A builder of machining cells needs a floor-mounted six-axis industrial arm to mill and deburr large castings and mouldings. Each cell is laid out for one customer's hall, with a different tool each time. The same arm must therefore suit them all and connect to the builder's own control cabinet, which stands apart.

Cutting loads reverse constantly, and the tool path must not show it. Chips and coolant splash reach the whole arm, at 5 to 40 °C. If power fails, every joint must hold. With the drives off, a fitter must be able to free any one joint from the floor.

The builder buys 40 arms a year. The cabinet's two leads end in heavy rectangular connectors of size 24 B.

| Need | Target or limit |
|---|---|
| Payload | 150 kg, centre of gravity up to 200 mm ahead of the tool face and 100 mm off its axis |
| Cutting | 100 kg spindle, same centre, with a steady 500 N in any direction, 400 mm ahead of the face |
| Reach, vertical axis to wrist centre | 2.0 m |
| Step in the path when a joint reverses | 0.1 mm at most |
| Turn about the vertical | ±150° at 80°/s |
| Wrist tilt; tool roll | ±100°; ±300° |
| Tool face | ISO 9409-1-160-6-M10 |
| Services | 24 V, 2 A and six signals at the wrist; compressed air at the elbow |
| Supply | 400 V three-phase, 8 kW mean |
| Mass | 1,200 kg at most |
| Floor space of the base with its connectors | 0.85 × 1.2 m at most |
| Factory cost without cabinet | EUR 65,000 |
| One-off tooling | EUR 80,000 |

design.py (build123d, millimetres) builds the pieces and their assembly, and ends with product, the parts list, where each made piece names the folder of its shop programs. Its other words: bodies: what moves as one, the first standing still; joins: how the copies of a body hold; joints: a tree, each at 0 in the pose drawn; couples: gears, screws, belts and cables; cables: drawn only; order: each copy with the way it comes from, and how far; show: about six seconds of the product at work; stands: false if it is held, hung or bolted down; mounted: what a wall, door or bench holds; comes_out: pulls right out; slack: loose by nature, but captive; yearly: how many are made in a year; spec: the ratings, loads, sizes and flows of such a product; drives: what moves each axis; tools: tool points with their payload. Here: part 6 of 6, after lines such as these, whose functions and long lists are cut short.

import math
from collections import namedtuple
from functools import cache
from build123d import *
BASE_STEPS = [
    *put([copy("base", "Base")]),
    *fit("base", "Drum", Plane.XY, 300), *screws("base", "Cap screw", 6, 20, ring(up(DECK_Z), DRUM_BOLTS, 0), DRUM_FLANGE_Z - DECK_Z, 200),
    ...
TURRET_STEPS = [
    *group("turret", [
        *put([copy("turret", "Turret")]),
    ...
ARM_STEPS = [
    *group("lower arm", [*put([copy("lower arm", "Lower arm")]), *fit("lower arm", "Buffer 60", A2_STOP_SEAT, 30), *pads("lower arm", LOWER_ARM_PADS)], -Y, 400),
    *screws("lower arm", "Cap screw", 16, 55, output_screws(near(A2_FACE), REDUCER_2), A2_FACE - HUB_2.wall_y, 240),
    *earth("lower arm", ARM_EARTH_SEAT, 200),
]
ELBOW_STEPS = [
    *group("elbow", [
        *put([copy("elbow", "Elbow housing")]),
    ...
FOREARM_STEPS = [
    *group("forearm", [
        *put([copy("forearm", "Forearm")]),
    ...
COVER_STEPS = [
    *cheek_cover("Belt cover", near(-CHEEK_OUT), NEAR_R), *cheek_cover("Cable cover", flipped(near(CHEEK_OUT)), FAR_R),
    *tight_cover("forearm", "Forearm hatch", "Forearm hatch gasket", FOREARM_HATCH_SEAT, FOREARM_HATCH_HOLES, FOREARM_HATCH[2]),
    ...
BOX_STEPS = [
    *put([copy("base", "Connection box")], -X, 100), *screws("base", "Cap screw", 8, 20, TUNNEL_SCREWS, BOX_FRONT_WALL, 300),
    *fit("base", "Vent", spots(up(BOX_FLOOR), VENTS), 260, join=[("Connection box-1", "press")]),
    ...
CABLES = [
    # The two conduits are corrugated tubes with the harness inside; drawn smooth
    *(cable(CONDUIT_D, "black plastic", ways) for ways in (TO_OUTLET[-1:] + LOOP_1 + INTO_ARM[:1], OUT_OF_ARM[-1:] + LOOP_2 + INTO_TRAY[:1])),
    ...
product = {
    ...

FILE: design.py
    # The cabinet holds the six drives with their overload and short-circuit trips, the fused 24 V supply, and the two-channel stop circuit; it ends at the two harness sockets.
    # The stop button brakes the axes by their drives, lets the brakes close, and then cuts the drives off; if the supply fails, the brakes close at once.
    # Drive rail: 400 V three-phase through a 600 V link. Lasting and peak current: A2 24 and 60 A, A1 and A3 14 and 35 A, A4 and A5 5 and 12.5 A, A6 3.2 and 8 A.
    # Motors: each from its own drive, by power socket, terminals and one hybrid lead. A2: 70 A contacts, 76 A terminals, 4 x 10 mm2 (20 mm). A1 and A3: 40 A, 41 A, 4 x 4 mm2 (14 mm). A4 to A6: 16 A, 24 A, 4 x 0.75 mm2 (9 mm).
    # Brake and motor encoder, which also reports the winding sensor: two screened pairs in each hybrid lead, by the signal socket, the 10 mm cable and screen terminals.
    # Brake rail: 24 V 10 A. The brakes take 0.9 A (A1 to A3) and 0.6 A (A4 to A6), switched on their plus side by the drives; the brake board, fused at 7 A, feeds each through a diode while the enable button and its own button are held.
    # On that board a 33 V suppressor lies in series with each freewheel diode, so that a brake closes within about 30 ms.
    # The release battery is charged from the brake rail, and feeds only the buttons of that board, through a diode: if the supply fails, the brakes still close.
    # Encoder rail: 5 V 2 A from the drives. Reading heads A1 to A6: second encoder input of each drive, by the signal socket and a 5 mm lead each.
    # Tool socket: 24 V 2 A and six signals, by the signal socket and the 6 mm lead. Air: from the coupling on the base, by the 6 mm hose, to the coupling on the elbow.
    # Earth: 4 mm2 from the power socket to the terminals, and from there to lugs in box, base, turret, lower arm and elbow; forearm and wrist by the earth cores of their motors' leads. There is no fan.
    # All leads are torsion cable for 360 degrees a metre: A1 twists them by 255 between guide and inserts, A4 by 340. A5 only winds and unwinds the coil, whose three leads are renewed from their sockets.
    # Each lead ends in a keyed plug at its motor, head or socket; the plugs are not drawn
    "cables": CABLES,
    # The harness is pulled in and the grease rooms are filled before the covers go on; neither stands here as a step
    "order": BASE_STEPS + TURRET_STEPS + ARM_STEPS + ELBOW_STEPS + FOREARM_STEPS + COVER_STEPS + BOX_STEPS,
    "show": [
        {"move": {"A1": -35, "A2": 25, "A3": 10, "A5": 55, "shoulder swivel": 20, "elbow swivel": -8}, "seconds": 1.3},
        {"move": {"A2": 42, "A3": 8, "A5": 40, "A6": 90, "shoulder swivel": 33, "elbow swivel": -6}, "seconds": 0.8},
        {"move": {"A1": 20, "A6": 145}, "seconds": 1.3, "steady": True},
        {"move": {"A1": 45, "A2": -10, "A3": 5, "A4": 90, "A5": -70, "A6": -60, "shoulder swivel": -8, "elbow swivel": -4}, "seconds": 1.7},
        {"move": {"A1": 0, "A2": 0, "A3": 0, "A4": 0, "A5": 0, "A6": 0, "shoulder swivel": 0, "elbow swivel": 0}, "seconds": 1.3},
    ],
    "stands": False,
    "mounted": ["Base-1"],
    "spec": {"grams": 970000, "volts": 400, "watts": 8000, "mates": [["Tool flange-1", "PCD 160"]]},
}
